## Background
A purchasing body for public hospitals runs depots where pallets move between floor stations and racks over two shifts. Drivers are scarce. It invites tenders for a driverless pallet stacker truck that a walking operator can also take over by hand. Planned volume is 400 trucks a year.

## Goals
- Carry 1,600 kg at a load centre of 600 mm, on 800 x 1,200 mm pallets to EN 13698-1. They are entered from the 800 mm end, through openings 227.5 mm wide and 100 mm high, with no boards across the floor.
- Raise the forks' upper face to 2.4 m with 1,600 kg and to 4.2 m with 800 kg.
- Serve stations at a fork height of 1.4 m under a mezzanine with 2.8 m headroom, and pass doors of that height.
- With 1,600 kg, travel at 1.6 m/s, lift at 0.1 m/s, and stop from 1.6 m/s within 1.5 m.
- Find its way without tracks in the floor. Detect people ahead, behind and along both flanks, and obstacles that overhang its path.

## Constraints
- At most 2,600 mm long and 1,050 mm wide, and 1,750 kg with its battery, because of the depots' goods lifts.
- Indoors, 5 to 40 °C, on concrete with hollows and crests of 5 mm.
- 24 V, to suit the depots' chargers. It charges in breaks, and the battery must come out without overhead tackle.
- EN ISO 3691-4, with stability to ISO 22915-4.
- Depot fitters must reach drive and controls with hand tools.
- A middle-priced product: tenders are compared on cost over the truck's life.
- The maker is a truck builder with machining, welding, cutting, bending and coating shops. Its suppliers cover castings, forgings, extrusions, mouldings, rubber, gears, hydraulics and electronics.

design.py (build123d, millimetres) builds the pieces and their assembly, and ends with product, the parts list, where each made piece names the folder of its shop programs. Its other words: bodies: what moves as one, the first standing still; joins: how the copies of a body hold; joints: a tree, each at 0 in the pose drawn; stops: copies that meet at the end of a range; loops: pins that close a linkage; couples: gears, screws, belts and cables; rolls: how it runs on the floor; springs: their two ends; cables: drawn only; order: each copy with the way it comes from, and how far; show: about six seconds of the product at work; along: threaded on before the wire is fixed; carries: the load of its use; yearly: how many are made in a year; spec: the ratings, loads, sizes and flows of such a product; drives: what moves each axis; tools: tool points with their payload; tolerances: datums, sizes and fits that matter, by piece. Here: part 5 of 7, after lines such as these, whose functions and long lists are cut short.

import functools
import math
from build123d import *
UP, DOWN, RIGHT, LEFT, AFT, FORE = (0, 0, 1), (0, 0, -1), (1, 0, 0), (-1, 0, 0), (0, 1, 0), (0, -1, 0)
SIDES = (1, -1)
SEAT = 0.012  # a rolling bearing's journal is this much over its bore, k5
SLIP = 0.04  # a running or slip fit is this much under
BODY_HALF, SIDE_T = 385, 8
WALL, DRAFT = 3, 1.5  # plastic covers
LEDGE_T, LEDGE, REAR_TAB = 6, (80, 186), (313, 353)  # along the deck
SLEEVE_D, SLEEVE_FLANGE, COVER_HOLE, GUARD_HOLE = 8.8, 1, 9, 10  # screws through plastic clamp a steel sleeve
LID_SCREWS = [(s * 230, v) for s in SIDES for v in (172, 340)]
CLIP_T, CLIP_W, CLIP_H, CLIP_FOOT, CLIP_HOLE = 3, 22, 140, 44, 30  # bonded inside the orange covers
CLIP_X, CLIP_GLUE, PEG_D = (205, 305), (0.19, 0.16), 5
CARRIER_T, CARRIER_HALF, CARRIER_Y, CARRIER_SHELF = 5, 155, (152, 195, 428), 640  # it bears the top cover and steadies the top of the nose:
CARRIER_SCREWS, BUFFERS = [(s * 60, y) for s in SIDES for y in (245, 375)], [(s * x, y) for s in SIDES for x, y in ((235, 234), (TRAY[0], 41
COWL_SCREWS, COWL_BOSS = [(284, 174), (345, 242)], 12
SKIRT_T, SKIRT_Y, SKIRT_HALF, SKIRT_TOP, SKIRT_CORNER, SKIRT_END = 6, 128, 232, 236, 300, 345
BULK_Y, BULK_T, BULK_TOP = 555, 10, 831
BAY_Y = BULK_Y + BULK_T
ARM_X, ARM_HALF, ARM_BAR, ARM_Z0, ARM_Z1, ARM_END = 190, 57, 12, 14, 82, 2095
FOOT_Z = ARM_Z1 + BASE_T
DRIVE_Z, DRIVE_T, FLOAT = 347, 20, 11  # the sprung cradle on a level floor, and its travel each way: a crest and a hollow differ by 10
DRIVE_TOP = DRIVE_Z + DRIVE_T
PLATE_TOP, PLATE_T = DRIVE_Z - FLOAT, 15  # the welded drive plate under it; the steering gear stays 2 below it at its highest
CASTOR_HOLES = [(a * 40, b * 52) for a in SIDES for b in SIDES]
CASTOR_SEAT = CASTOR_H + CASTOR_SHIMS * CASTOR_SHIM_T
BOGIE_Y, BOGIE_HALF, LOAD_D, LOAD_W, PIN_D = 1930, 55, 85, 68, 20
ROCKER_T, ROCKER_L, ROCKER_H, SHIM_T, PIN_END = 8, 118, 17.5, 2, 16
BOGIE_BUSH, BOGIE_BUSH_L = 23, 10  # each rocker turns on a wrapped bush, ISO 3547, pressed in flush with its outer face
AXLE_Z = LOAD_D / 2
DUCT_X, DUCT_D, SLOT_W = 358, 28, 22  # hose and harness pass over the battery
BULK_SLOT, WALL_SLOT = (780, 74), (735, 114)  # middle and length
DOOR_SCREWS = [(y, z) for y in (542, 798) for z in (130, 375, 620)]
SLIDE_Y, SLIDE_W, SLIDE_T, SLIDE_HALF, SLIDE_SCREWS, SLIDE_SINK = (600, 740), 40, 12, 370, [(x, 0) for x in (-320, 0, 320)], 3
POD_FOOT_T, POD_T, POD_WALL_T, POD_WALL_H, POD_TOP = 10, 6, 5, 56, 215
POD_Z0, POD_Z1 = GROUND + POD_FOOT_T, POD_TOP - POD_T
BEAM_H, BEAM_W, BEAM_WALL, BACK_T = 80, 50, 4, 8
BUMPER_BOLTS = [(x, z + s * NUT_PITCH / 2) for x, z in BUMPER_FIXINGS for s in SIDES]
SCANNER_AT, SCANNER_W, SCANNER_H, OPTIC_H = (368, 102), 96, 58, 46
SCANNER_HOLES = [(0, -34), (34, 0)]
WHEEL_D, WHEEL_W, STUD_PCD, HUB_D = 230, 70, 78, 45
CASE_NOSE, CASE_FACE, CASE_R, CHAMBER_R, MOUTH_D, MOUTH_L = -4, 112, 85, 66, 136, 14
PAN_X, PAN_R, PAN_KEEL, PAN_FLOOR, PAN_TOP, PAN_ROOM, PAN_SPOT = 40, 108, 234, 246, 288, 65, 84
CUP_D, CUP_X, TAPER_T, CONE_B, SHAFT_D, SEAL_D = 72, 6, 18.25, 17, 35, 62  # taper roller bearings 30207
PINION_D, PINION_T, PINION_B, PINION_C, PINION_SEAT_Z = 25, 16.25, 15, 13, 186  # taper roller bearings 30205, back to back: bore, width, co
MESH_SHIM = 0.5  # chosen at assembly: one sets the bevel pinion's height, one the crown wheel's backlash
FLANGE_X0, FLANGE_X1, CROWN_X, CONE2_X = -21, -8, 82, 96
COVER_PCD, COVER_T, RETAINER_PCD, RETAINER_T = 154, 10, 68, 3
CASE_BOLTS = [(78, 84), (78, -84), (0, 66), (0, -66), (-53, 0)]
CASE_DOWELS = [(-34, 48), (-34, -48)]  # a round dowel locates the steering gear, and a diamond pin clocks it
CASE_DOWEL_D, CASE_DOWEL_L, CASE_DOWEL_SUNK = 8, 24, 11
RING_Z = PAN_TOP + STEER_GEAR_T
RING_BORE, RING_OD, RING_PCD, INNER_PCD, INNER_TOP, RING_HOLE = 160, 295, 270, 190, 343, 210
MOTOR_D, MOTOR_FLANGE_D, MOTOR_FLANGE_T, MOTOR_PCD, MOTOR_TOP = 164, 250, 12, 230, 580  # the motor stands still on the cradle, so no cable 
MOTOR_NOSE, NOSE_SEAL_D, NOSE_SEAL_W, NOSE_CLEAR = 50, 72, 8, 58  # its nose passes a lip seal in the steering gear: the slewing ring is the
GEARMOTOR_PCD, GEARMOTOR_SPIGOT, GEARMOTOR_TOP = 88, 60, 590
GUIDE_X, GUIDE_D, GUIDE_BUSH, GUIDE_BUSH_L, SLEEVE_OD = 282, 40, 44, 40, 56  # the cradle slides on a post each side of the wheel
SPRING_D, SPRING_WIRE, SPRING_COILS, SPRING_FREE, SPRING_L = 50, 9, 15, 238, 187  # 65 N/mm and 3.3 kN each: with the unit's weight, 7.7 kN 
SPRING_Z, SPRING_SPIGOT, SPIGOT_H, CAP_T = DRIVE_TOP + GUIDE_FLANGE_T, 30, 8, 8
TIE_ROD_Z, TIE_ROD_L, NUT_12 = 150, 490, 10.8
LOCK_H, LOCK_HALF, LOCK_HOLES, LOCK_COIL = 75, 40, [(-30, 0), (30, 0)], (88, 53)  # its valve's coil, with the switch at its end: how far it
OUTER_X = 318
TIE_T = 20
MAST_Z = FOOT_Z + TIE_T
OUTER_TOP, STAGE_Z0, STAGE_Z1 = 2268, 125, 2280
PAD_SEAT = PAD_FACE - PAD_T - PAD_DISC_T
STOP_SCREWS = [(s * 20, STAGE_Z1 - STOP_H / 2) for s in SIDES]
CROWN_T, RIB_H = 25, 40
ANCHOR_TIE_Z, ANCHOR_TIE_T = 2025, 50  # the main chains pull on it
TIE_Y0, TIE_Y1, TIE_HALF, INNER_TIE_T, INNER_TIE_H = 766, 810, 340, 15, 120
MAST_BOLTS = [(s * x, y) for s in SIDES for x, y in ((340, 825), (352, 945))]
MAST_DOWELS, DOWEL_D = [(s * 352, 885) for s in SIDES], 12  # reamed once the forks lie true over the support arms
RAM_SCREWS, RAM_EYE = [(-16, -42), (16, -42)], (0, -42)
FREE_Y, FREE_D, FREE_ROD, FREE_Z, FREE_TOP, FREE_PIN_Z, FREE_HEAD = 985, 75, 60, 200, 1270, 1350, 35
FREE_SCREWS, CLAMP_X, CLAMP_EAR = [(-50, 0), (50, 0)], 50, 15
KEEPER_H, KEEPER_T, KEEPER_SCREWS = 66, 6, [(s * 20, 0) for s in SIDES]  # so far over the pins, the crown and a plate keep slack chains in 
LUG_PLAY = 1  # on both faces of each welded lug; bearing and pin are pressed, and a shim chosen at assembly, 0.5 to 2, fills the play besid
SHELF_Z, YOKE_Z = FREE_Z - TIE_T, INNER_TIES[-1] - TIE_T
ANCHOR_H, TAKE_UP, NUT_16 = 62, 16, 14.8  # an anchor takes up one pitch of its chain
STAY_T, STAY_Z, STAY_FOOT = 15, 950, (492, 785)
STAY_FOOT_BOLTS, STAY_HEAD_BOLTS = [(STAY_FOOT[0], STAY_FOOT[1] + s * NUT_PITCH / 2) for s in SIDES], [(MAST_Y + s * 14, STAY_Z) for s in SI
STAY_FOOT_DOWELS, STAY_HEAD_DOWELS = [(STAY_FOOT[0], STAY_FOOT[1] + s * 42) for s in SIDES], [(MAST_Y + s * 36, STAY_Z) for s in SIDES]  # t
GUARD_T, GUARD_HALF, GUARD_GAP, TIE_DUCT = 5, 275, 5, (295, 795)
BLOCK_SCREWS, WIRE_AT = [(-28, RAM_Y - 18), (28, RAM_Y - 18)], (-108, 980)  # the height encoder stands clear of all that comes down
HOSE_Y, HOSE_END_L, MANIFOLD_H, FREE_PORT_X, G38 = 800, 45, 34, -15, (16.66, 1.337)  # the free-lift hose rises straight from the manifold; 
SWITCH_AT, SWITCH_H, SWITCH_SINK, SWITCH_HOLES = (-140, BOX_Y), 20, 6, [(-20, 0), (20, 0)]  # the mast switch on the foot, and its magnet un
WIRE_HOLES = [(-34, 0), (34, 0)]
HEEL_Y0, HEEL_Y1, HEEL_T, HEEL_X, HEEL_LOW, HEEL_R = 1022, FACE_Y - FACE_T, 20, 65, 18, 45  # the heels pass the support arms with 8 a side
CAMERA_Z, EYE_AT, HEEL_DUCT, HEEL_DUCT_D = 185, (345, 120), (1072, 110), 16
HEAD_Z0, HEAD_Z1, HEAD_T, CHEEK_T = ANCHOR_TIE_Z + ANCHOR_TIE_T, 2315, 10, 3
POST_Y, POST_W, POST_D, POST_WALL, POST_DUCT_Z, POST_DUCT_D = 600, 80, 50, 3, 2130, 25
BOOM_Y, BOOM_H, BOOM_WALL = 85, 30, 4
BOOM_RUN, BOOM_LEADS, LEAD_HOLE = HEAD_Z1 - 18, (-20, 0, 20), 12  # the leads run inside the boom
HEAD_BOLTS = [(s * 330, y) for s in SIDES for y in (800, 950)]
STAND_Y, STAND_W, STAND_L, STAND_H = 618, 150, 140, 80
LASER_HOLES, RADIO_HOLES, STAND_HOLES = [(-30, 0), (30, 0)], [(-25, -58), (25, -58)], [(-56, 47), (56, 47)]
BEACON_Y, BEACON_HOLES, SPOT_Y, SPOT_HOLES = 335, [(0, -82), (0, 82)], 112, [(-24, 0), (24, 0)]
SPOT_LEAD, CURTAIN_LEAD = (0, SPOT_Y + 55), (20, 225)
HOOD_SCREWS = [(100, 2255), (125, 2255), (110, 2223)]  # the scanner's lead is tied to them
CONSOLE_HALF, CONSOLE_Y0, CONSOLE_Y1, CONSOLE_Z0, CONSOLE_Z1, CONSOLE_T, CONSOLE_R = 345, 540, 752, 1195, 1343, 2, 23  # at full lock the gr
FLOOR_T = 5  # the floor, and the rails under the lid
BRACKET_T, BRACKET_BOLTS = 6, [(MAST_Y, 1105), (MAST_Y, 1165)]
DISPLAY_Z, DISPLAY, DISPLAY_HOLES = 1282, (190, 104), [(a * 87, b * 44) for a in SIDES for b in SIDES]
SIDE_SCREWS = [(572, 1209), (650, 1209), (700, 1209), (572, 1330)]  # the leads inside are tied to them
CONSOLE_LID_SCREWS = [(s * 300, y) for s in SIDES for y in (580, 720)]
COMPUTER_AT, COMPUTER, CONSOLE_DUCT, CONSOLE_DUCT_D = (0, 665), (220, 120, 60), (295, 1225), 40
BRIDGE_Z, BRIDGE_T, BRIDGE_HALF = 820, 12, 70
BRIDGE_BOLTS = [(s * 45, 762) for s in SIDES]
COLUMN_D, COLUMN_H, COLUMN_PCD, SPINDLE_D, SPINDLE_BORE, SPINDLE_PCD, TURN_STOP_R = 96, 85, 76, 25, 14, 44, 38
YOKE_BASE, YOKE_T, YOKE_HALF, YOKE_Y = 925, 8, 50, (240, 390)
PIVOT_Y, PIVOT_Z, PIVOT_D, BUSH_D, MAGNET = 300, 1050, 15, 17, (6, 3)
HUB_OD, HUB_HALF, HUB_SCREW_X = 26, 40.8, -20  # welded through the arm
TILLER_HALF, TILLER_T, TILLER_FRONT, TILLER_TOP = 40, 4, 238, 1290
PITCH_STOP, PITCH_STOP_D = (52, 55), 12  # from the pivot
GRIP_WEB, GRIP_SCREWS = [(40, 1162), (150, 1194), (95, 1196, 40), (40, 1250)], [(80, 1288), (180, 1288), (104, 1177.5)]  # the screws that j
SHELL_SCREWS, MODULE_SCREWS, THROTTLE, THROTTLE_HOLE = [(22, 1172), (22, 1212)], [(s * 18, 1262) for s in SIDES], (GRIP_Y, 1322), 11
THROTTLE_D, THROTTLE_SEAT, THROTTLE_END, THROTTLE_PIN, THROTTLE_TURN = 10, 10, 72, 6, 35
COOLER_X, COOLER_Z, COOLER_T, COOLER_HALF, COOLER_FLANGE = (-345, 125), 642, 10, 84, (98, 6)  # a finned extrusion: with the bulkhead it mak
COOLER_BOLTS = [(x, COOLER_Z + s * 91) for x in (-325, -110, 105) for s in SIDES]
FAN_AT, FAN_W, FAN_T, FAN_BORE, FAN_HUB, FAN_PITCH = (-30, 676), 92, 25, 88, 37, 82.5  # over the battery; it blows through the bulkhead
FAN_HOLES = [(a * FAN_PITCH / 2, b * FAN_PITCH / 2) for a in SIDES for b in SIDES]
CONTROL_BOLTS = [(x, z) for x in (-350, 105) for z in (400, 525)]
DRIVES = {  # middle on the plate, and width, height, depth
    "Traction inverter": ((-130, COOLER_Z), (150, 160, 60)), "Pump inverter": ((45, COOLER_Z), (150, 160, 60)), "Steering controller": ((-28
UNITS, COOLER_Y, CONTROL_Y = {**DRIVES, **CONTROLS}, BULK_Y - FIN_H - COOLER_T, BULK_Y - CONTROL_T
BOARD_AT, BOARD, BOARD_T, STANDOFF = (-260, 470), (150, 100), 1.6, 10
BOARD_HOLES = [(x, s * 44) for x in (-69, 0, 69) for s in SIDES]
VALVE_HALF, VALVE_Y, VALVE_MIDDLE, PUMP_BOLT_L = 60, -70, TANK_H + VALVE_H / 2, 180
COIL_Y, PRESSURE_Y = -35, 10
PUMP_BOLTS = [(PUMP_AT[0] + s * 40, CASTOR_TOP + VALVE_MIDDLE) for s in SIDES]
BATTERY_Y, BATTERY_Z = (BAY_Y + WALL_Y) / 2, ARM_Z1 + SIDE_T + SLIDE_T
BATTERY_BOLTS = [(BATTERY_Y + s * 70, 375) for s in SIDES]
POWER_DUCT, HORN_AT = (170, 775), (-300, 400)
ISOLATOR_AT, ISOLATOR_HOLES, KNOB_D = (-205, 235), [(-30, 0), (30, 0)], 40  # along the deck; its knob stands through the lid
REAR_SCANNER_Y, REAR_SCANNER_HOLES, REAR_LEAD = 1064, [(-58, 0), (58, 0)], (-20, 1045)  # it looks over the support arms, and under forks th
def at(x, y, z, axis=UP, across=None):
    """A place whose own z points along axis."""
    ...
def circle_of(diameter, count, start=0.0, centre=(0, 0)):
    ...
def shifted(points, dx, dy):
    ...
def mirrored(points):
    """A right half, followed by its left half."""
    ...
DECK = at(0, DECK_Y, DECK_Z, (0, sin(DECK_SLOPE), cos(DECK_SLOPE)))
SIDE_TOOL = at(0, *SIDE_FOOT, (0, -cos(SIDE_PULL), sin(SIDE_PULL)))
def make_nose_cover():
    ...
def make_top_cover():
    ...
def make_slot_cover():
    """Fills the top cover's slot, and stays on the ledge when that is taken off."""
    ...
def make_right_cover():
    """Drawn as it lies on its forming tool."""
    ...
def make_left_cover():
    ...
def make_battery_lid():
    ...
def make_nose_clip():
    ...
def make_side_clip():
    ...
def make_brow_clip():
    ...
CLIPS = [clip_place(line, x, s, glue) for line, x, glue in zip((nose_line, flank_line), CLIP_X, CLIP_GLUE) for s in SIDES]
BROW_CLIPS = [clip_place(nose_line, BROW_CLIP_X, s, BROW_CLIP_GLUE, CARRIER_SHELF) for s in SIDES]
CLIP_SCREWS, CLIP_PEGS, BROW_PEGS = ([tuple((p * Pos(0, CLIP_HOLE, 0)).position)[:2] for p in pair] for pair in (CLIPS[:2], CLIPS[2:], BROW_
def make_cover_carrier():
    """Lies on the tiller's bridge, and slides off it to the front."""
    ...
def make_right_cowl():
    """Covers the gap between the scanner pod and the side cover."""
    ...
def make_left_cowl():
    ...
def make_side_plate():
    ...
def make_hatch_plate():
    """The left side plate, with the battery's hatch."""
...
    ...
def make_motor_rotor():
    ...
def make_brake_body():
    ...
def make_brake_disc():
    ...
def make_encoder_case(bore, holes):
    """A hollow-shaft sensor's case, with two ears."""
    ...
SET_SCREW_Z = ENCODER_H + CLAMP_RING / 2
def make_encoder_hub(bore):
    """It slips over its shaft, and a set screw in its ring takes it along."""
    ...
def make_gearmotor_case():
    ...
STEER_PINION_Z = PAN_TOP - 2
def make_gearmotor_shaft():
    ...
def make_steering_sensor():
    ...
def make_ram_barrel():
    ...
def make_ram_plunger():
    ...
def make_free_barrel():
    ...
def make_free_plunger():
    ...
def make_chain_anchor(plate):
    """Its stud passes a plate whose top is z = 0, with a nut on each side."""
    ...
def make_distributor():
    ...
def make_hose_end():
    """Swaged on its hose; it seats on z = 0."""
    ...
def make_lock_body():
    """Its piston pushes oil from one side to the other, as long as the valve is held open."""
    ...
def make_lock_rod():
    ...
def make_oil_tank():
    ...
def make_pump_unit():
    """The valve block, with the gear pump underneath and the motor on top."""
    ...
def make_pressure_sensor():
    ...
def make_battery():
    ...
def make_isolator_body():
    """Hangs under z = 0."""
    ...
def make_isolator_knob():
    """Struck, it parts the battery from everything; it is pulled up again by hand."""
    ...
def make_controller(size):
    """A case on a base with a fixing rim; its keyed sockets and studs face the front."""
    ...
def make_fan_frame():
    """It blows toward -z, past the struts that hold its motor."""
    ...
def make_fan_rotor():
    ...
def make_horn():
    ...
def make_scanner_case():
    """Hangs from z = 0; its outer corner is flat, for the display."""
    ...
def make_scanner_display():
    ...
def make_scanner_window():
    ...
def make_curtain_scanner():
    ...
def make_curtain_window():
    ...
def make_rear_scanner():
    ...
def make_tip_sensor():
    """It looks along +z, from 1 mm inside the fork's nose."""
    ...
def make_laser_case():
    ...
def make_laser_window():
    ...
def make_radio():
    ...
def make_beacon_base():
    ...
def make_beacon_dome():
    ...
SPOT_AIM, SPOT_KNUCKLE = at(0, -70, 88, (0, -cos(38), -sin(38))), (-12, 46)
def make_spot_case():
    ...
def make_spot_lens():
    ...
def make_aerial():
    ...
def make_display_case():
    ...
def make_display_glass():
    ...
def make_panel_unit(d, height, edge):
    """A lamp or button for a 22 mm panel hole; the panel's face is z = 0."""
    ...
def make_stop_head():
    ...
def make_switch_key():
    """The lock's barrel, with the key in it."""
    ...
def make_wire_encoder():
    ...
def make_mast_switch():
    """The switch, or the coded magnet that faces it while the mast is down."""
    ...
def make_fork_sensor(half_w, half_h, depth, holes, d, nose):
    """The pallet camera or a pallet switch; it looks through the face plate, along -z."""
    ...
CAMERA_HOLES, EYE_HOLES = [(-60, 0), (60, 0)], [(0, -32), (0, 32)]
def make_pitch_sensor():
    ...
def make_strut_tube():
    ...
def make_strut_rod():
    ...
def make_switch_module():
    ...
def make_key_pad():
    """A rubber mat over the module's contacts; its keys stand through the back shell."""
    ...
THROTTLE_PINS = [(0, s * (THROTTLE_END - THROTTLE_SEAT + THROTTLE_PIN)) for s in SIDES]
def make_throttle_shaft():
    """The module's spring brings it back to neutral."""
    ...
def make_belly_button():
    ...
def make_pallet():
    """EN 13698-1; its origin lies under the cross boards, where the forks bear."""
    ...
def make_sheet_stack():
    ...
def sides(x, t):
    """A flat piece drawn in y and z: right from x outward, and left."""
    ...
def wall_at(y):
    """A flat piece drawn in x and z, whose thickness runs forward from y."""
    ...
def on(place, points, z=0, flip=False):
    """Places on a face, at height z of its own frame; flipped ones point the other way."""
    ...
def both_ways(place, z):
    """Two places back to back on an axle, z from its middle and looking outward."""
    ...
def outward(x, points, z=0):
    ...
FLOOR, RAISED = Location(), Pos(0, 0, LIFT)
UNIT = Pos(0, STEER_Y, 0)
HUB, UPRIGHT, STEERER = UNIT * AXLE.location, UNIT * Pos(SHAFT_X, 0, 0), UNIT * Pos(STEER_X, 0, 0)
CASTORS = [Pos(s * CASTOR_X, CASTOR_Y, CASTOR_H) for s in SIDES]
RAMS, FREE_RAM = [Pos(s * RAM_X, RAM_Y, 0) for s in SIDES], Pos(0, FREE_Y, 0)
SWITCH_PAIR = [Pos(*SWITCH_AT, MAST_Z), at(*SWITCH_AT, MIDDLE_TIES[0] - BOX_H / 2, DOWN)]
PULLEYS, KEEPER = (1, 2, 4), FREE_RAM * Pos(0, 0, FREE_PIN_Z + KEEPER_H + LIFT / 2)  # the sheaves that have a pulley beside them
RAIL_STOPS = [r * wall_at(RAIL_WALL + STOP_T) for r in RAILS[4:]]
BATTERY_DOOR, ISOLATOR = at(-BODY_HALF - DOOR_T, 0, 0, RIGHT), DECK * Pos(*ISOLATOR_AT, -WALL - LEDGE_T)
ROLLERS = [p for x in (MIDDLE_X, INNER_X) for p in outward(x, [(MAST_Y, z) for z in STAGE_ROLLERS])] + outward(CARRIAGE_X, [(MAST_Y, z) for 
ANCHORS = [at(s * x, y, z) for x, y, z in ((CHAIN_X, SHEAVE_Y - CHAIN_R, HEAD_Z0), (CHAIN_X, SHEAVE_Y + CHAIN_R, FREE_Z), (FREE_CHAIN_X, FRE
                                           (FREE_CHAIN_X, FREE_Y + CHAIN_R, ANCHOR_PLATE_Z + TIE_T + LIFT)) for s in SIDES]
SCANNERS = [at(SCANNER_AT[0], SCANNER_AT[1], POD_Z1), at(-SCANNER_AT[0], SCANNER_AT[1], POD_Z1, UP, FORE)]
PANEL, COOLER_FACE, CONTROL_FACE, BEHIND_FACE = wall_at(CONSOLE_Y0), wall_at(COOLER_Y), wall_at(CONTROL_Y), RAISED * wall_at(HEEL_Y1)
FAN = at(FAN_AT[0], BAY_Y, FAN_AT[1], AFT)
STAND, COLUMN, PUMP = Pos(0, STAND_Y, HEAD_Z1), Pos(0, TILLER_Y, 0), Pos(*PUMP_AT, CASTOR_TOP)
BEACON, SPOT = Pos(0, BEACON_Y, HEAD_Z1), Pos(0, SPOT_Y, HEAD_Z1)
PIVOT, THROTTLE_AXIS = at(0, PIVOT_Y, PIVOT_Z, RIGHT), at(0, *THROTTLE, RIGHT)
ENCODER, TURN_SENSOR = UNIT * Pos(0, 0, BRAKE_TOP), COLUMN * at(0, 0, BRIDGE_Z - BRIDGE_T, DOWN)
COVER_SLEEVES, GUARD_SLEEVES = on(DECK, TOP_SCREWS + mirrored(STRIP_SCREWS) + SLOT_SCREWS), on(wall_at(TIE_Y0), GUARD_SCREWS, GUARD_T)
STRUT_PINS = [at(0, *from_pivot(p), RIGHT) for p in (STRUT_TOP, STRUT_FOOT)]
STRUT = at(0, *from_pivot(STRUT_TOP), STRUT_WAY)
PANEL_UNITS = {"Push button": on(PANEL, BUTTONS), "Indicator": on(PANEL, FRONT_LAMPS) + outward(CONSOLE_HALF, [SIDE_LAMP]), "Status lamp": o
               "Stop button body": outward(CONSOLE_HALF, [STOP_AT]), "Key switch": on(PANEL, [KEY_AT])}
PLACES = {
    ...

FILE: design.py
    "Laser case": [STAND * Pos(0, 0, STAND_H)], "Laser window": [STAND * Pos(0, 0, STAND_H)], "Radio": [STAND * Pos(0, 0, STAND_H - 3)], "Beacon base": [BEACON], "Beacon dome": [BEACON],
    "Spot case": [SPOT], "Spot lens": [SPOT * SPOT_AIM], "Curtain scanner": [curtain_place()], "Curtain window": [curtain_place()],
    "Post grommet": outward(POST_W / 2 - POST_WALL, [(POST_Y + POST_D / 2, POST_DUCT_Z)]), "Lead grommet": [at(x, POST_Y, BOOM_RUN, AFT) for x in BOOM_LEADS],
    "Boom grommet": [at(*SPOT_LEAD, HEAD_Z1 - BOOM_WALL), at(*CURTAIN_LEAD, HEAD_Z1 - BOOM_H + BOOM_WALL, DOWN)],
    # console
    "Console shell": [FLOOR], "Console back": [wall_at(CONSOLE_Y1)], "Console grommet": on(wall_at(CONSOLE_Y1), mirrored([CONSOLE_DUCT]), CONSOLE_T, True),
    "Skirt grommet": [skirt_duct(s) * Pos(0, 0, -SKIRT_T) for s in SIDES], "Console floor": [Pos(0, 0, CONSOLE_Z0)], "Console rail": [Pos(s * CONSOLE_LID_SCREWS[0][0], 0, CONSOLE_Z1 - FLOOR_T) for s in SIDES],
    "Console lid": [FLOOR], "Console bracket": sides(OUTER_X, BRACKET_T), "Computer": [Pos(*COMPUTER_AT, CONSOLE_Z0 + FLOOR_T)],
    "Display case": on(PANEL, [(0, DISPLAY_Z)]), "Display glass": on(PANEL, [(0, DISPLAY_Z)]), **PANEL_UNITS, "Stop button head": PANEL_UNITS["Stop button body"], "Switch key": PANEL_UNITS["Key switch"],
    "Panel nut": [p * Pos(0, 0, -CONSOLE_T - 6) for places in PANEL_UNITS.values() for p in places],
    # tiller
    "Tiller bridge": [FLOOR], "Tiller column": [COLUMN * Pos(0, 0, BRIDGE_Z)], "Tiller spindle": [COLUMN], "Spindle circlip": [COLUMN * Pos(0, 0, BRIDGE_Z - 1.2)],
    "Column bearing inner": [COLUMN * Pos(0, 0, BRIDGE_Z + z) for z in (0, COLUMN_H - 12)], "Column bearing outer": [COLUMN * Pos(0, 0, BRIDGE_Z + z) for z in (0, COLUMN_H - 12)],
    "Turn sensor case": [TURN_SENSOR], "Turn sensor hub": [TURN_SENSOR],
    "Yoke base": [Pos(0, 0, YOKE_BASE)], "Yoke cheek": sides(YOKE_HALF - YOKE_T, YOKE_T), "Tiller shroud": [FLOOR], "Right arm half": [FLOOR], "Left arm half": [FLOOR],
    "Tiller hub": [PIVOT], "Pivot pin": [PIVOT], "Pivot magnet": [PIVOT * Pos(0, 0, YOKE_HALF - MAGNET[1])], "Pivot bush": both_ways(PIVOT, YOKE_T - YOKE_HALF), "Pitch sensor": [PIVOT * Pos(0, 0, YOKE_HALF)],
    "Strut tube": [STRUT], "Strut rod": [STRUT], "Upper sleeve": both_ways(STRUT_PINS[0], 3.2), "Lower sleeve": both_ways(STRUT_PINS[1], 3.2),
    "Switch module": [FLOOR], "Key pad": [FLOOR], "Belly button": [FLOOR], "Handle front": [FLOOR], "Handle back": [FLOOR], "Throttle shaft": [THROTTLE_AXIS],
    "Butterfly": outward(THROTTLE_END - THROTTLE_SEAT, [THROTTLE]),
    # supply, controls and covers
    "Oil tank": [PUMP], "Pump unit": [PUMP], "Pressure sensor": [PUMP * at(-VALVE_HALF, PRESSURE_Y, VALVE_MIDDLE, LEFT)],
    "Battery": [FLOOR], "Isolator body": [ISOLATOR], "Isolator knob": [ISOLATOR], "Cooling plate": [wall_at(BULK_Y)], "Control plate": [wall_at(BULK_Y)], "Fan frame": [FAN], "Fan rotor": [FAN],
    **{name: on(COOLER_FACE if name in DRIVES else CONTROL_FACE, [unit[0]]) for name, unit in UNITS.items()},
    "Board standoff": on(CONTROL_FACE, shifted(BOARD_HOLES, *BOARD_AT)), "Distribution board": on(CONTROL_FACE, [BOARD_AT], STANDOFF), "Horn": [Pos(*HORN_AT, PLATE_TOP)],
    "Rear scanner": [Pos(0, REAR_SCANNER_Y, FOOT_Z)], "Nose clip": CLIPS[:2], "Side clip": CLIPS[2:], "Nose cover": [FLOOR], "Top cover": [FLOOR], "Right cover": [SIDE_TOOL], "Left cover": [SIDE_TOOL], "Battery lid": [DECK * Pos(0, 0, -WALL)],
    "Slot cover": [FLOOR], "Cover sleeve": COVER_SLEEVES, "Brow clip": BROW_CLIPS, "Cover carrier": [FLOOR], **{name: on(FLOOR, BUFFERS, BRIDGE_Z + CARRIER_T, True) for name in ("Buffer stud", "Cover buffer")},
}

FASTENERS = {  # all screws into metal go in with medium thread-locker
    "Bogie set screw": ("ISO4026 M5x20", [Pos(s * (ARM_X + ARM_HALF - ARM_BAR / 2), BOGIE_Y, AXLE_Z + (PIN_D - SLIP) / 2 + 20) for s in SIDES]),
    "Castor bolt": ("ISO4762 M8x20", [p for c in CASTORS for p in on(c, CASTOR_HOLES, -6, True)]),
    "Bumper bolt": ("ISO7380 M10x20", on(wall_at(SKIRT_Y), BUMPER_BOLTS, BACK_T)),
    "Scanner screw": ("ISO7380 M5x16", [p for c in SCANNERS for p in on(c, SCANNER_HOLES, POD_T)]),
    "Cowl screw": ("TAPPING 4.2x16", on(FLOOR, mirrored(COWL_SCREWS), POD_Z1, True)),
    "Cover bolt": ("ISO4762 M8x25", on(HUB, COVER_SCREWS, CASE_FACE + COVER_T)),
    "Shaft screw": ("ISO4762 M12x25", on(HUB, [(0, 0)], CONE2_X + CONE_B + 3)),
    "Wheel stud": ("ROD M12x40", on(HUB, circle_of(STUD_PCD, 5), FLANGE_X1 - 1)),
    "Wheel nut": ("ISO4032 M12", on(HUB, circle_of(STUD_PCD, 5), -WHEEL_W / 2, True)),
    "Retainer screw": ("ISO7380 M5x10", on(UPRIGHT, RETAINER_SCREWS, PAN_FLOOR + RETAINER_T)),
    "Case dowel": (f"ISO2338 {CASE_DOWEL_D}x{CASE_DOWEL_L}", on(UNIT, CASE_DOWELS[:1], PAN_TOP - CASE_DOWEL_SUNK)),
    "Case bolt": ("ISO4762 M10x30", on(UNIT, CASE_BOLTS, RING_Z - 11)),
    "Inner ring bolt": ("ISO4762 M10x50", on(UNIT, circle_of(INNER_PCD, 8, 22.5), INNER_TOP)),
    "Motor bolt": ("ISO4762 M8x25", on(UNIT, circle_of(MOTOR_PCD, 4, 45), DRIVE_TOP + MOTOR_FLANGE_T)),
    "Post bolt": ("ISO4762 M10x30", on(FLOOR, GUIDE_BOLTS, SPRING_Z)),
    "Lock bolt": ("ISO4762 M8x90", on(FLOOR, LOCK_BOLTS, DRIVE_TOP + LOCK_H)),
    "Tie rod": (f"ROD M12x{TIE_ROD_L}", on(FLOOR, GUIDES, TIE_ROD_Z + TIE_ROD_L)),
    "Tie rod nut": ("ISO4032 M12", on(FLOOR, GUIDES, CASTOR_SEAT, True)),
    "Bump nut": ("ISO4032 M12", [p for k in (0, 1) for p in on(FLOOR, GUIDES, SPRING_Z + SPIGOT_H + FLOAT + k * NUT_12)]),  # locked in pairs, and reset as the tyre wears
    "Spring nut": ("ISO4032 M12", [p for k in (0, 1) for p in on(FLOOR, GUIDES, SPRING_Z + SPRING_L + CAP_T + k * NUT_12)]),
    "Brake screw": ("ISO4762 M6x65", on(UNIT, BRAKE_SCREWS, BRAKE_TOP)),
    "Encoder screw": ("ISO4762 M4x10", on(UNIT, ENCODER_SCREWS, BRAKE_TOP + 3)),
    "Hub set screw": ("ISO4026 M4x6", [p * at(d / 2 + 6, 0, SET_SCREW_Z, RIGHT) for p, d in ((ENCODER, 20), (TURN_SENSOR, SPINDLE_D + SEAT))]),
    "Ring bolt": ("ISO4762 M10x50", on(UNIT, circle_of(RING_PCD, 8, 22.5), DRIVE_TOP)),
    "Pinion screw": ("ISO4762 M6x16", on(STEERER, [(0, 0)], STEER_PINION_Z - 3, True)),
    "Gearmotor bolt": ("ISO4762 M8x25", on(STEERER, circle_of(GEARMOTOR_PCD, 4, 45), DRIVE_TOP + 10)),
    "Ram screw": ("ISO4762 M8x25", [p for r in RAMS for p in on(r, RAM_SCREWS, MAST_Z + 12)]),
    "Plunger screw": ("ISO4762 M12x45", [r * Pos(0, 0, STAGE_Z1 + CROWN_T) for r in RAMS]),
    "Rail stop screw": ("ISO7380 M10x25", [p for stop in RAIL_STOPS for p in on(stop, STOP_SCREWS, 0, True)]),
    "Pad screw": ("ISO4026 M12x12", [p * at(0, 0, PAD_SEAT - 12, DOWN) for p in ROLLERS]),
    "Pad lock screw": ("ISO4026 M12x10", [p * at(0, 0, PAD_SEAT - 22, DOWN) for p in ROLLERS]),
    "Keeper screw": ("ISO4762 M8x20", on(KEEPER, KEEPER_SCREWS, KEEPER_T)),
    "Free ram screw": ("ISO4762 M8x25", on(FREE_RAM, FREE_SCREWS, FREE_Z + 12)),
    "Anchor nut": ("ISO4032 M16", [a * Pos(0, 0, -t - NUT_16) for a, t in zip(ANCHORS, [ANCHOR_TIE_T] * 2 + [TIE_T] * 6)]),
    "Anchor lock nut": ("ISO4032 M16", ANCHORS),
    "Cap screw": ("ISO4762 M6x25", [at(s * CLAMP_X, FREE_Y + CLAMP_EAR, YOKE_Z + TIE_T / 2, AFT) for s in SIDES]),
    "Distributor screw": ("ISO4762 M6x45", on(FLOOR, BLOCK_SCREWS, MAST_Z + MANIFOLD_H)),
    "Height encoder screw": ("ISO4762 M6x16", on(FLOOR, shifted(WIRE_HOLES, *WIRE_AT), MAST_Z + 4)),

    "Switch screw": ("ISO4762 M5x20", [p for half in SWITCH_PAIR for p in on(half, SWITCH_HOLES, SWITCH_H - SWITCH_SINK)]),
    "Mast bolt": ("ISO4762 M16x40", on(FLOOR, MAST_BOLTS, MAST_Z)),
    "Mast dowel": (f"ISO2338 {DOWEL_D}x40", on(FLOOR, MAST_DOWELS, ARM_Z1)),
    "Stay foot bolt": ("ISO7380 M10x30", outward(BODY_HALF + STAY_T, STAY_FOOT_BOLTS)),
    "Stay head bolt": ("ISO7380 M10x30", outward(BODY_HALF + STAY_T, STAY_HEAD_BOLTS)),
    "Stay foot dowel": (f"ISO2338 {DOWEL_D}x24", outward(BODY_HALF + STAY_T - 24, STAY_FOOT_DOWELS)),
    "Stay head dowel": (f"ISO2338 {DOWEL_D}x32", outward(BODY_HALF + STAY_T - 32, STAY_HEAD_DOWELS)),
    "Guard screw": ("ISO7380 M6x16", [p * Pos(0, 0, SLEEVE_FLANGE) for p in GUARD_SLEEVES]),
    "Aerial screw": ("ISO7380 M4x12", on(wall_at(TIE_Y0), shifted(AERIAL_HOLES, *AERIAL_AT), 0, True)),
    "Camera screw": ("ISO4762 M6x12", on(BEHIND_FACE, shifted(CAMERA_HOLES, 0, CAMERA_Z), 4)),
    "Pallet switch screw": ("ISO4762 M5x12", on(BEHIND_FACE, mirrored(shifted(EYE_HOLES, *EYE_AT)), 4)),
    "Head bolt": ("ISO4762 M8x60", on(FLOOR, HEAD_BOLTS, ANCHOR_TIE_Z, True)),
    "Laser screw": ("ISO4762 M5x12", on(STAND, LASER_HOLES, STAND_H - 3, True)),
    "Radio screw": ("ISO7380 M4x10", on(STAND, RADIO_HOLES, STAND_H)),
    "Stand screw": ("ISO4762 M6x12", on(STAND, STAND_HOLES, 3)),
    "Beacon screw": ("ISO7380 M4x12", on(BEACON, BEACON_HOLES, 8)),
    "Spot screw": ("ISO7380 M4x8", on(SPOT, SPOT_HOLES, 4)),
    "Curtain screw": ("ISO7380 M5x10", [p for s in SIDES for p in on(curtain_place() * Plane.YZ.location, CURTAIN_HOLES, s * (SCANNER_W / 2 + 3), s < 0)]),
    "Hood screw": ("ISO7380 M5x12", outward(SCANNER_W / 2 + 3, HOOD_SCREWS)),
    "Hood nut": ("ISO4032 M5", [p * at(0, 0, -3, DOWN) for p in outward(SCANNER_W / 2 + 3, HOOD_SCREWS)]),
    "Console bolt": ("ISO7380 M10x20", outward(OUTER_X + BRACKET_T, BRACKET_BOLTS)),
    "Computer screw": ("ISO4762 M5x10", on(FLOOR, shifted(unit_holes(COMPUTER), *COMPUTER_AT), CONSOLE_Z0 + FLOOR_T + 5)),
    "Display screw": ("ISO7380 M4x12", on(PANEL, shifted(DISPLAY_HOLES, 0, DISPLAY_Z), 6)),
    "Display nut": ("ISO4032 M4", on(PANEL, shifted(DISPLAY_HOLES, 0, DISPLAY_Z), -CONSOLE_T, True)),
    "Console lid screw": ("ISO7380 M5x8", on(FLOOR, CONSOLE_LID_SCREWS, CONSOLE_Z1 + CONSOLE_T)),
    "Console side screw": ("ISO7380 M5x12", outward(CONSOLE_HALF, SIDE_SCREWS)),
    "Console side nut": ("ISO4032 M5", [p * at(0, 0, -CONSOLE_T, DOWN) for p in outward(CONSOLE_HALF, SIDE_SCREWS)]),
    "Bridge bolt": ("ISO4762 M10x20", on(wall_at(BAY_Y), BRIDGE_BOLTS, 0, True)),
    "Column screw": ("ISO4762 M8x25", on(COLUMN, COLUMN_SCREWS, BRIDGE_Z - BRIDGE_T, True)),
    "Turn stop": ("ISO2338 8x24", on(COLUMN, TURN_STOPS, BRIDGE_Z + COLUMN_H - 12)),
    "Turn pin": ("ISO2338 8x24", on(COLUMN, [(0, TURN_STOP_R)], YOKE_BASE + YOKE_T - 24)),
    "Turn sensor screw": ("ISO4762 M4x10", on(COLUMN, TURN_SENSOR_HOLES, BRIDGE_Z - BRIDGE_T - 3, True)),
    "Yoke screw": ("ISO4762 M6x20", on(COLUMN, SPINDLE_SCREWS, YOKE_BASE + YOKE_T)),
    "Shroud screw": ("ISO7380 M5x10", on(FLOOR, SHROUD_SCREWS, YOKE_BASE + YOKE_T + WALL)),
    "Pitch stop": ("ISO2338 12x16", outward(YOKE_HALF - 16, [from_pivot(PITCH_STOP)])),
    "Upper strut pin": ("ISO2338 8x100", [STRUT_PINS[0] * Pos(0, 0, -YOKE_HALF)]),
    "Lower strut pin": ("ISO2338 8x80", [STRUT_PINS[1] * Pos(0, 0, -TILLER_HALF)]),
    "Pivot set screw": ("ISO4026 M5x6", [PIVOT * at((PIVOT_D - SLIP) / 2 + 6, 0, HUB_SCREW_X, RIGHT)]),
    "Throttle pin": ("ISO2338 2x14", [THROTTLE_AXIS * at(x, -7, z, AFT) for x, z in THROTTLE_PINS]),
    "Pitch sensor screw": ("ISO4762 M4x16", on(at(YOKE_HALF, 0, 0, RIGHT), PITCH_SENSOR_HOLES, 10)),
    "Module screw": ("ISO7380 M4x12", on(wall_at(TILLER_FRONT), MODULE_SCREWS)),
    "Handle screw": ("ISO7380 M4x8", on(wall_at(TILLER_FRONT), mirrored(SHELL_SCREWS), WALL)),
    "Grip screw": ("TAPPING 3.5x13", on(handle_plane(-1).location, mirrored(GRIP_SCREWS), WALL)),
    "Pump bolt": (f"ISO4762 M10x{PUMP_BOLT_L}", on(wall_at(BAY_Y), PUMP_BOLTS, PUMP_BOLT_L)),
    "Cooler bolt": ("ISO4762 M6x16", on(wall_at(BULK_Y), COOLER_BOLTS, COOLER_FLANGE[1])),
    "Control plate bolt": ("ISO4762 M8x16", on(CONTROL_FACE, CONTROL_BOLTS)),
    "Fan screw": ("ISO4762 M4x35", on(FAN, FAN_HOLES, FAN_T)),
    "Controller screw": ("ISO4762 M5x12", on(COOLER_FACE, DRIVE_SCREWS, 5) + on(CONTROL_FACE, CONTROL_SCREWS, 5)),
    "Board screw": ("ISO4762 M3x6", on(CONTROL_FACE, shifted(BOARD_HOLES, *BOARD_AT), STANDOFF + BOARD_T)),
    "Horn screw": ("ISO4762 M6x16", on(FLOOR, [HORN_AT], PLATE_TOP + 3)),
    "Rear scanner screw": ("ISO4762 M6x16", on(Pos(0, REAR_SCANNER_Y, FOOT_Z), REAR_SCANNER_HOLES, 5)),
    "Battery bolt": ("ISO7380 M10x20", on(BATTERY_DOOR, BATTERY_BOLTS, 0, True)),
    "Door screw": ("ISO7380 M8x12", on(BATTERY_DOOR, DOOR_SCREWS, 0, True)),
    "Slide screw": ("ISO10642 M6x16", [p for y in SLIDE_Y for p in on(Pos(0, y, BATTERY_Z), SLIDE_SCREWS, -SLIDE_SINK)]),
    "Isolator screw": ("ISO7380 M6x16", on(ISOLATOR, ISOLATOR_HOLES, LEDGE_T)),
    "Clip screw": ("ISO4762 M6x16", on(FLOOR, CLIP_SCREWS, PLATE_TOP + CLIP_T)),
    "Cover peg": (f"ISO2338 {PEG_D}x24", on(FLOOR, CLIP_PEGS, PLATE_TOP - 15) + on(FLOOR, BROW_PEGS, CARRIER_SHELF - 10)),
    "Carrier screw": ("ISO4762 M6x16", on(FLOOR, CARRIER_SCREWS, BRIDGE_Z + CARRIER_T)),
    "Deck screw": ("ISO7380 M6x10", [p * Pos(0, 0, SLEEVE_FLANGE) for p in COVER_SLEEVES] + on(DECK, LID_SCREWS)),
}
PLACES.update({name: places for name, (_, places) in FASTENERS.items()})


def placed(name, piece=None):
    """Every copy of a piece; a fastener's shape follows from its name."""
    piece = piece or make_fastener(FASTENERS[name][0])
    return [place * piece for place in PLACES[name]]


if __name__ == "__main__":
    assembly = Compound(children=[
        *placed("Side plate", make_side_plate()),  # Side plate
        *placed("Hatch plate", make_hatch_plate()),  # Hatch plate
        *placed("Battery door", make_battery_door()),  # Battery door
        *placed("Battery slide", make_battery_slide()),  # Battery slide
        *placed("Skirt", make_skirt()),  # Skirt
        *placed("Bulkhead", make_bulkhead()),  # Bulkhead
        *placed("Rear wall", make_rear_wall()),  # Rear wall
        *placed("Battery floor", make_battery_floor()),  # Battery floor
        *placed("Mast base", make_mast_base()),  # Mast base
        *placed("Drive plate", make_drive_plate()),  # Drive plate
        *placed("Castor plate", make_castor_plate()),  # Castor plate
        *placed("Nut plate", make_nut_plate()),  # Nut plate
        *placed("Bulkhead edging", make_edging(BULK_SLOT[1], BULK_T)),  # Bulkhead edging
        *placed("Wall edging", make_edging(WALL_SLOT[1], SIDE_T)),  # Wall edging
        *placed("Front ledge", make_front_ledge()),  # Front ledge
        *placed("Rear tab", make_rear_tab()),  # Rear tab
        *placed("Arm bar", make_arm_bar()),  # Arm bar
        *placed("Arm strip", make_arm_strip()),  # Arm strip
        *placed("Arm tip", make_arm_tip()),  # Arm tip
        *placed("Rocker", make_rocker()),  # Rocker
        *placed("Bogie bush", make_ring(PIN_D, BOGIE_BUSH, BOGIE_BUSH_L)),  # Bogie bush
        *placed("Bogie pin", make_bogie_pin()),  # Bogie pin
        *placed("Wheel pin", make_wheel_pin()),  # Wheel pin
        *placed("Load wheel", make_load_wheel()),  # Load wheel
        *placed("Load bearing inner", make_ring(20, 28.6, 14)),  # Load bearing inner
        *placed("Load bearing outer", make_ring(28.8, 47, 14)),  # Load bearing outer
        *placed("Wheel shim", make_ring(20.1, 28, SHIM_T)),  # Wheel shim
        *placed("Castor top", make_castor_top()),  # Castor top
        *placed("Castor fork", make_castor_fork()),  # Castor fork
        *placed("Castor wheel", make_castor_wheel()),  # Castor wheel
        *placed("Castor shim", make_castor_shim()),  # Castor shim
        *placed("Pod foot", make_pod_foot()),  # Pod foot
        *placed("Pod top", make_pod_top()),  # Pod top
        *placed("Pod wall", make_pod_wall()),  # Pod wall
        *placed("Pod brow", make_pod_brow()),  # Pod brow
        *placed("Pod cheek", make_pod_cheek()),  # Pod cheek
        *placed("Pod end", make_pod_end()),  # Pod end
        *placed("Bumper beam", make_bumper_beam()),  # Bumper beam
        *placed("Bumper back", make_bumper_back()),  # Bumper back
        *placed("Blanking plug", make_blanking_plug()),  # Blanking plug
        *placed("Corner scanner", make_scanner_case()),  # Corner scanner
        *placed("Corner window", make_scanner_window()),  # Corner window
        *placed("Corner display", make_scanner_display()),  # Corner display
        *placed("Right cowl", make_right_cowl()),  # Right cowl
        *placed("Left cowl", make_left_cowl()),  # Left cowl
        *placed("Guide sleeve", make_guide_sleeve()),  # Guide sleeve
        *placed("Guide bush", make_ring(GUIDE_D + 0.06, GUIDE_BUSH, GUIDE_BUSH_L)),  # Guide bush
        *placed("Drive cradle", make_drive_cradle()),  # Drive cradle
        *placed("Guide post", make_guide_post()),  # Guide post
        *placed("Drive spring", make_drive_spring()),  # Drive spring
        *placed("Spring cap", make_spring_cap()),  # Spring cap
        *placed("Lock body", make_lock_body()),  # Lock body
        *placed("Lock rod", make_lock_rod()),  # Lock rod
        *placed("Gear case", make_gear_case()),  # Gear case
        *placed("Case cover", make_case_cover()),  # Case cover
        *placed("Cover O-ring", make_o_ring()),  # Cover O-ring
        *placed("Oil plug", make_oil_plug()),  # Oil plug
        *placed("Breather", make_breather()),  # Breather
        *placed("Wheel seal", make_shaft_seal(HUB_D, SEAL_D, 8)),  # Wheel seal
        *placed("Taper cup", make_taper_cup()),  # Taper cup
        *placed("Taper cone", make_taper_cone()),  # Taper cone
        *placed("Wheel shaft", make_wheel_shaft()),  # Wheel shaft
        *placed("Crown key", make_key("Crown key")),  # Crown key
        *placed("Crown shim", make_ring(SHAFT_D + 0.1, 45, MESH_SHIM)),  # Crown shim
        *placed("Crown wheel", make_crown_wheel()),  # Crown wheel
        *placed("Crown spacer", make_crown_spacer()),  # Crown spacer
        *placed("Shaft washer", make_ring(13, 44, 3)),  # Shaft washer
        *placed("Drive rim", make_drive_rim()),  # Drive rim
        *placed("Drive tyre", make_drive_tyre()),  # Drive tyre
        *placed("Bevel pinion", make_bevel_pinion()),  # Bevel pinion
        *placed("Pinion shim", make_ring(PINION_D + 0.1, 35, MESH_SHIM)),  # Pinion shim
        *placed("Pinion bearing inner", make_pinion_cone()),  # Pinion bearing inner
        *placed("Pinion bearing outer", make_pinion_cup()),  # Pinion bearing outer
        *placed("Pinion spacer", make_pinion_spacer()),  # Pinion spacer
        *placed("Cup spacer", make_cup_spacer()),  # Cup spacer
        *placed("Bearing retainer", make_bearing_retainer()),  # Bearing retainer
        *placed("Gear key", make_key("Gear key")),  # Gear key
        *placed("Gear wheel", make_gear_wheel()),  # Gear wheel
        *placed("Pinion nut", make_pinion_nut()),  # Pinion nut
        *placed("Steering gear", make_steering_gear()),  # Steering gear
        *placed("Slewing outer", make_slewing_outer()),  # Slewing outer
        *placed("Slewing inner", make_slewing_inner()),  # Slewing inner
        *placed("Nose seal", make_shaft_seal(MOTOR_NOSE, NOSE_SEAL_D, NOSE_SEAL_W)),  # Nose seal
        *placed("Motor stator", make_motor_stator()),  # Motor stator
        *placed("Motor rotor", make_motor_rotor()),  # Motor rotor
        *placed("Motor seal", make_shaft_seal(20, 35, 7)),  # Motor seal
        *placed("Motor key", make_key("Motor key")),  # Motor key
        *placed("Motor pinion", make_motor_pinion()),  # Motor pinion
        *placed("Motor circlip", make_circlip(*CIRCLIPS[14])),  # Motor circlip
        *placed("Brake key", make_key("Brake key")),  # Brake key
        *placed("Brake disc", make_brake_disc()),  # Brake disc
        *placed("Brake body", make_brake_body()),  # Brake body
        *placed("Encoder case", make_encoder_case(20, ENCODER_SCREWS)),  # Encoder case
        *placed("Encoder hub", make_encoder_hub(20)),  # Encoder hub
        *placed("Gearmotor case", make_gearmotor_case()),  # Gearmotor case
        *placed("Gearmotor shaft", make_gearmotor_shaft()),  # Gearmotor shaft
        *placed("Steering key", make_key("Steering key")),  # Steering key
        *placed("Steering pinion", make_steering_pinion()),  # Steering pinion
        *placed("Pinion washer", make_ring(6.6, 28, 3)),  # Pinion washer
        *placed("Steering sensor", make_steering_sensor()),  # Steering sensor
        *placed("Outer rail", make_outer_rail()),  # Outer rail
        *placed("Stage rail", make_stage_rail()),  # Stage rail
        *placed("Rail stop", make_rail_stop()),  # Rail stop
        *placed("Glide pad", make_glide_pad()),  # Glide pad
        *placed("Mast foot", make_mast_foot()),  # Mast foot
        *placed("Outer tie", make_outer_tie()),  # Outer tie
        *placed("Anchor tie", make_anchor_tie()),  # Anchor tie
        *placed("Stay block", make_stay_block()),  # Stay block
        *placed("Stay", make_stay()),  # Stay
        *placed("Middle tie", make_middle_tie()),  # Middle tie
        *placed("Tie leg", make_tie_leg()),  # Tie leg
        *placed("Middle crown", make_middle_crown()),  # Middle crown
        *placed("Crown rib", make_crown_rib()),  # Crown rib
        *placed("Sheave lug", make_sheave_lug()),  # Sheave lug
        *placed("Inner tie", make_inner_tie()),  # Inner tie
        *placed("Inner top tie", make_inner_top_tie()),  # Inner top tie
        *placed("Inner shelf", make_inner_shelf()),  # Inner shelf
        *placed("Inner yoke", make_inner_yoke()),  # Inner yoke
        *placed("Ram cap", make_ram_cap()),  # Ram cap
        *placed("Roller pin", make_roller_pin()),  # Roller pin
        *placed("Side pad", make_side_pad()),  # Side pad
        *placed("Pad disc", make_pad_disc()),  # Pad disc
        *placed("Roller inner", make_roller_inner()),  # Roller inner
        *placed("Roller tyre", make_roller_tyre()),  # Roller tyre
        *placed("Sheave", make_sheave()),  # Sheave
        *placed("Sheave pin", make_sheave_pin()),  # Sheave pin
        *placed("Crosshead pin", make_crosshead_pin()),  # Crosshead pin
        *placed("Sheave bearing inner", make_sheave_inner()),  # Sheave bearing inner
        *placed("Sheave bearing outer", make_sheave_outer()),  # Sheave bearing outer
        *placed("Sheave shim", make_ring(30.1, 42, SHIM_T)),  # Sheave shim
        *placed("Lug shim", make_ring(30.1, 42, LUG_PLAY)),  # Lug shim
        *placed("Sheave spacer", make_sheave_spacer()),  # Sheave spacer
        *placed("Hose pulley", make_hose_pulley()),  # Hose pulley
        *placed("Chain keeper", make_chain_keeper()),  # Chain keeper
        *placed("Sheave circlip", make_circlip(*CIRCLIPS[30])),  # Sheave circlip
        *placed("Ram barrel", make_ram_barrel()),  # Ram barrel
        *placed("Ram plunger", make_ram_plunger()),  # Ram plunger
        *placed("Free barrel", make_free_barrel()),  # Free barrel
        *placed("Free plunger", make_free_plunger()),  # Free plunger
        *placed("Chain anchor", make_chain_anchor(TIE_T)),  # Chain anchor
        *placed("Long anchor", make_chain_anchor(ANCHOR_TIE_T)),  # Long anchor
        *placed("Shoulder screw", make_shoulder_screw()),  # Shoulder screw
        *placed("Distributor", make_distributor()),  # Distributor
        *placed("Hose end", make_hose_end()),  # Hose end
        *placed("Height encoder", make_wire_encoder()),  # Height encoder
        *placed("Mast switch", make_mast_switch()),  # Mast switch
        *placed("Switch magnet", make_mast_switch()),  # Switch magnet
        *placed("Mast guard", make_mast_guard()),  # Mast guard
        *placed("Guard sleeve", make_screw_sleeve(GUARD_T)),  # Guard sleeve
        *placed("Aerial", make_aerial()),  # Aerial
        *placed("Roller plate", make_roller_plate()),  # Roller plate
        *placed("Heel", make_heel()),  # Heel
        *placed("Heel grommet", make_grommet(HEEL_DUCT_D, HEEL_T)),  # Heel grommet
        *placed("Face plate", make_face_plate()),  # Face plate
        *placed("Carriage top", make_carriage_top()),  # Carriage top
        *placed("Anchor plate", make_anchor_plate()),  # Anchor plate
        *placed("Fork", make_fork()),  # Fork
        *placed("Fork nose", make_fork_nose()),  # Fork nose
        *placed("Tip sensor", make_tip_sensor()),  # Tip sensor
        *placed("Backrest hoop", make_backrest_hoop()),  # Backrest hoop
        *placed("Backrest bar", make_backrest_bar()),  # Backrest bar
        *placed("Pallet camera", make_fork_sensor(48, 24, 50, CAMERA_HOLES, 6, 34)),  # Pallet camera
        *placed("Pallet switch", make_fork_sensor(18, 22, 40, EYE_HOLES, 5, 18)),  # Pallet switch
        *placed("Pallet", make_pallet()),  # Pallet
        *placed("Sheet stack", make_sheet_stack()),  # Sheet stack
        *placed("Head frame", make_head_frame()),  # Head frame
        *placed("Head cheek", make_head_cheek()),  # Head cheek
        *placed("Head post", make_head_post()),  # Head post
        *placed("Boom", make_boom()),  # Boom
        *placed("Post grommet", make_grommet(POST_DUCT_D, POST_WALL)),  # Post grommet
        *placed("Lead grommet", make_grommet(LEAD_HOLE, POST_WALL)),  # Lead grommet
        *placed("Boom grommet", make_grommet(LEAD_HOLE, BOOM_WALL)),  # Boom grommet
        *placed("Boom gusset", make_boom_gusset()),  # Boom gusset
        *placed("Scanner hood", make_scanner_hood()),  # Scanner hood
        *placed("Laser stand", make_laser_stand()),  # Laser stand
        *placed("Laser case", make_laser_case()),  # Laser case
        *placed("Laser window", make_laser_window()),  # Laser window
        *placed("Radio", make_radio()),  # Radio
        *placed("Beacon base", make_beacon_base()),  # Beacon base
        *placed("Beacon dome", make_beacon_dome()),  # Beacon dome
        *placed("Spot case", make_spot_case()),  # Spot case
        *placed("Spot lens", make_spot_lens()),  # Spot lens
        *placed("Curtain scanner", make_curtain_scanner()),  # Curtain scanner
        *placed("Curtain window", make_curtain_window()),  # Curtain window
        *placed("Console shell", make_console_shell()),  # Console shell
        *placed("Console back", make_console_back()),  # Console back
        *placed("Console floor", make_console_floor()),  # Console floor
        *placed("Console rail", make_console_rail()),  # Console rail
        *placed("Console lid", make_console_lid()),  # Console lid
        *placed("Console bracket", make_console_bracket()),  # Console bracket
        *placed("Computer", make_controller(COMPUTER)),  # Computer
        *placed("Display case", make_display_case()),  # Display case
        *placed("Display glass", make_display_glass()),  # Display glass
        *placed("Push button", make_panel_unit(36, 10, 3)),  # Push button
        *placed("Indicator", make_panel_unit(40, 20, 12)),  # Indicator
        *placed("Status lamp", make_panel_unit(30, 14, 9)),  # Status lamp
        *placed("Stop button body", make_panel_unit(60, 2, 0.5)),  # Stop button body
        *placed("Stop button head", make_stop_head()),  # Stop button head
        *placed("Key switch", make_panel_unit(30, 9, 2)),  # Key switch

        *placed("Switch key", make_switch_key()),  # Switch key
        *placed("Panel nut", make_ring(22, 29, 6)),  # Panel nut
        *placed("Tiller bridge", make_tiller_bridge()),  # Tiller bridge
        *placed("Tiller column", make_tiller_column()),  # Tiller column
        *placed("Tiller spindle", make_tiller_spindle()),  # Tiller spindle
        *placed("Spindle circlip", make_circlip(*CIRCLIPS[25])),  # Spindle circlip
        *placed("Column bearing inner", make_ring(25, 32, 12)),  # Column bearing inner
        *placed("Column bearing outer", make_ring(32.2, 47, 12)),  # Column bearing outer
        *placed("Turn sensor case", make_encoder_case(SPINDLE_D, TURN_SENSOR_HOLES)),  # Turn sensor case
        *placed("Turn sensor hub", make_encoder_hub(SPINDLE_D)),  # Turn sensor hub
        *placed("Yoke base", make_yoke_base()),  # Yoke base
        *placed("Yoke cheek", make_yoke_cheek()),  # Yoke cheek
        *placed("Tiller shroud", make_tiller_shroud()),  # Tiller shroud
        *placed("Right arm half", make_right_arm_half()),  # Right arm half
        *placed("Left arm half", make_left_arm_half()),  # Left arm half
        *placed("Tiller hub", make_tiller_hub()),  # Tiller hub
        *placed("Pivot pin", make_pivot_pin()),  # Pivot pin
        *placed("Pivot magnet", make_pivot_magnet()),  # Pivot magnet
        *placed("Pivot bush", make_pivot_bush()),  # Pivot bush
        *placed("Pitch sensor", make_pitch_sensor()),  # Pitch sensor
        *placed("Strut tube", make_strut_tube()),  # Strut tube
        *placed("Strut rod", make_strut_rod()),  # Strut rod
        *placed("Upper sleeve", make_ring(8.2, 12, YOKE_HALF - YOKE_T - 3.4)),  # Upper sleeve
        *placed("Lower sleeve", make_ring(8.2, 12, TILLER_HALF - TILLER_T - 3.4)),  # Lower sleeve
        *placed("Switch module", make_switch_module()),  # Switch module
        *placed("Key pad", make_key_pad()),  # Key pad
        *placed("Belly button", make_belly_button()),  # Belly button
        *placed("Throttle shaft", make_throttle_shaft()),  # Throttle shaft
        *placed("Handle front", make_handle_front()),  # Handle front
        *placed("Handle back", make_handle_back()),  # Handle back
        *placed("Butterfly", make_butterfly()),  # Butterfly
        *placed("Oil tank", make_oil_tank()),  # Oil tank
        *placed("Pump unit", make_pump_unit()),  # Pump unit
        *placed("Pressure sensor", make_pressure_sensor()),  # Pressure sensor
        *placed("Battery", make_battery()),  # Battery
        *placed("Isolator body", make_isolator_body()),  # Isolator body
        *placed("Isolator knob", make_isolator_knob()),  # Isolator knob
        *placed("Cooling plate", make_cooling_plate()),  # Cooling plate
        *placed("Control plate", make_control_plate()),  # Control plate
        *placed("Fan frame", make_fan_frame()),  # Fan frame
        *placed("Fan rotor", make_fan_rotor()),  # Fan rotor
        *placed("Traction inverter", make_controller(UNITS["Traction inverter"][1])),  # Traction inverter
        *placed("Pump inverter", make_controller(UNITS["Pump inverter"][1])),  # Pump inverter
        *placed("Steering controller", make_controller(UNITS["Steering controller"][1])),  # Steering controller
        *placed("Safety controller", make_controller(UNITS["Safety controller"][1])),  # Safety controller
        *placed("Converter", make_controller(UNITS["Converter"][1])),  # Converter
        *placed("Precharge relay", make_controller(UNITS["Precharge relay"][1])),  # Precharge relay
        *placed("Contactor", make_controller(UNITS["Contactor"][1])),  # Contactor
        *placed("Fuse holder", make_controller(UNITS["Fuse holder"][1])),  # Fuse holder
        *placed("Skirt grommet", make_grommet(DUCT_D, SKIRT_T)),  # Skirt grommet
        *placed("Console grommet", make_grommet(CONSOLE_DUCT_D, CONSOLE_T)),  # Console grommet
        *placed("Board standoff", make_board_standoff()),  # Board standoff
        *placed("Distribution board", make_distribution_board()),  # Distribution board
        *placed("Horn", make_horn()),  # Horn
        *placed("Rear scanner", make_rear_scanner()),  # Rear scanner
        *placed("Nose clip", make_nose_clip()),  # Nose clip
        *placed("Side clip", make_side_clip()),  # Side clip
        *placed("Brow clip", make_brow_clip()),  # Brow clip
        *placed("Cover carrier", make_cover_carrier()),  # Cover carrier
        *placed("Buffer stud", make_rubber_foot_stud_stud()),  # Buffer stud
        *placed("Cover buffer", make_rubber_foot_stud_foot()),  # Cover buffer
        *placed("Nose cover", make_nose_cover()),  # Nose cover
        *placed("Top cover", make_top_cover()),  # Top cover
        *placed("Slot cover", make_slot_cover()),  # Slot cover
        *placed("Right cover", make_right_cover()),  # Right cover
        *placed("Left cover", make_left_cover()),  # Left cover
        *placed("Battery lid", make_battery_lid()),  # Battery lid
        *placed("Cover sleeve", make_screw_sleeve(WALL)),  # Cover sleeve
        *placed("Bogie set screw"),  # Bogie set screw
        *placed("Castor bolt"),  # Castor bolt
        *placed("Bumper bolt"),  # Bumper bolt
        *placed("Scanner screw"),  # Scanner screw
        *placed("Cowl screw"),  # Cowl screw
        *placed("Cover bolt"),  # Cover bolt
        *placed("Shaft screw"),  # Shaft screw
        *placed("Wheel stud"),  # Wheel stud
        *placed("Wheel nut"),  # Wheel nut
        *placed("Retainer screw"),  # Retainer screw
        *placed("Case dowel"),  # Case dowel
        *placed("Diamond pin", make_diamond_pin()),  # Diamond pin
        *placed("Case bolt"),  # Case bolt
        *placed("Inner ring bolt"),  # Inner ring bolt
        *placed("Motor bolt"),  # Motor bolt
        *placed("Post bolt"),  # Post bolt
        *placed("Lock bolt"),  # Lock bolt
        *placed("Tie rod"),  # Tie rod
        *placed("Tie rod nut"),  # Tie rod nut
        *placed("Bump nut"),  # Bump nut
        *placed("Spring nut"),  # Spring nut
        *placed("Brake screw"),  # Brake screw
        *placed("Encoder screw"),  # Encoder screw
        *placed("Hub set screw"),  # Hub set screw
        *placed("Ring bolt"),  # Ring bolt
        *placed("Pinion screw"),  # Pinion screw
        *placed("Gearmotor bolt"),  # Gearmotor bolt
        *placed("Ram screw"),  # Ram screw
        *placed("Plunger screw"),  # Plunger screw
        *placed("Rail stop screw"),  # Rail stop screw
        *placed("Pad screw"),  # Pad screw
        *placed("Pad lock screw"),  # Pad lock screw
        *placed("Keeper screw"),  # Keeper screw
        *placed("Free ram screw"),  # Free ram screw
        *placed("Anchor nut"),  # Anchor nut
        *placed("Anchor lock nut"),  # Anchor lock nut
        *placed("Cap screw"),  # Cap screw
        *placed("Distributor screw"),  # Distributor screw
        *placed("Height encoder screw"),  # Height encoder screw
        *placed("Switch screw"),  # Switch screw
        *placed("Mast bolt"),  # Mast bolt
        *placed("Mast dowel"),  # Mast dowel
        *placed("Stay foot bolt"),  # Stay foot bolt
        *placed("Stay head bolt"),  # Stay head bolt
        *placed("Stay foot dowel"),  # Stay foot dowel
        *placed("Stay head dowel"),  # Stay head dowel
        *placed("Guard screw"),  # Guard screw
        *placed("Aerial screw"),  # Aerial screw
        *placed("Camera screw"),  # Camera screw
        *placed("Pallet switch screw"),  # Pallet switch screw
        *placed("Head bolt"),  # Head bolt
        *placed("Laser screw"),  # Laser screw
        *placed("Radio screw"),  # Radio screw
        *placed("Stand screw"),  # Stand screw
        *placed("Beacon screw"),  # Beacon screw
        *placed("Spot screw"),  # Spot screw
        *placed("Curtain screw"),  # Curtain screw
        *placed("Hood screw"),  # Hood screw
        *placed("Hood nut"),  # Hood nut
        *placed("Console bolt"),  # Console bolt
        *placed("Computer screw"),  # Computer screw
        *placed("Display screw"),  # Display screw
        *placed("Display nut"),  # Display nut
        *placed("Console lid screw"),  # Console lid screw
        *placed("Console side screw"),  # Console side screw
        *placed("Console side nut"),  # Console side nut
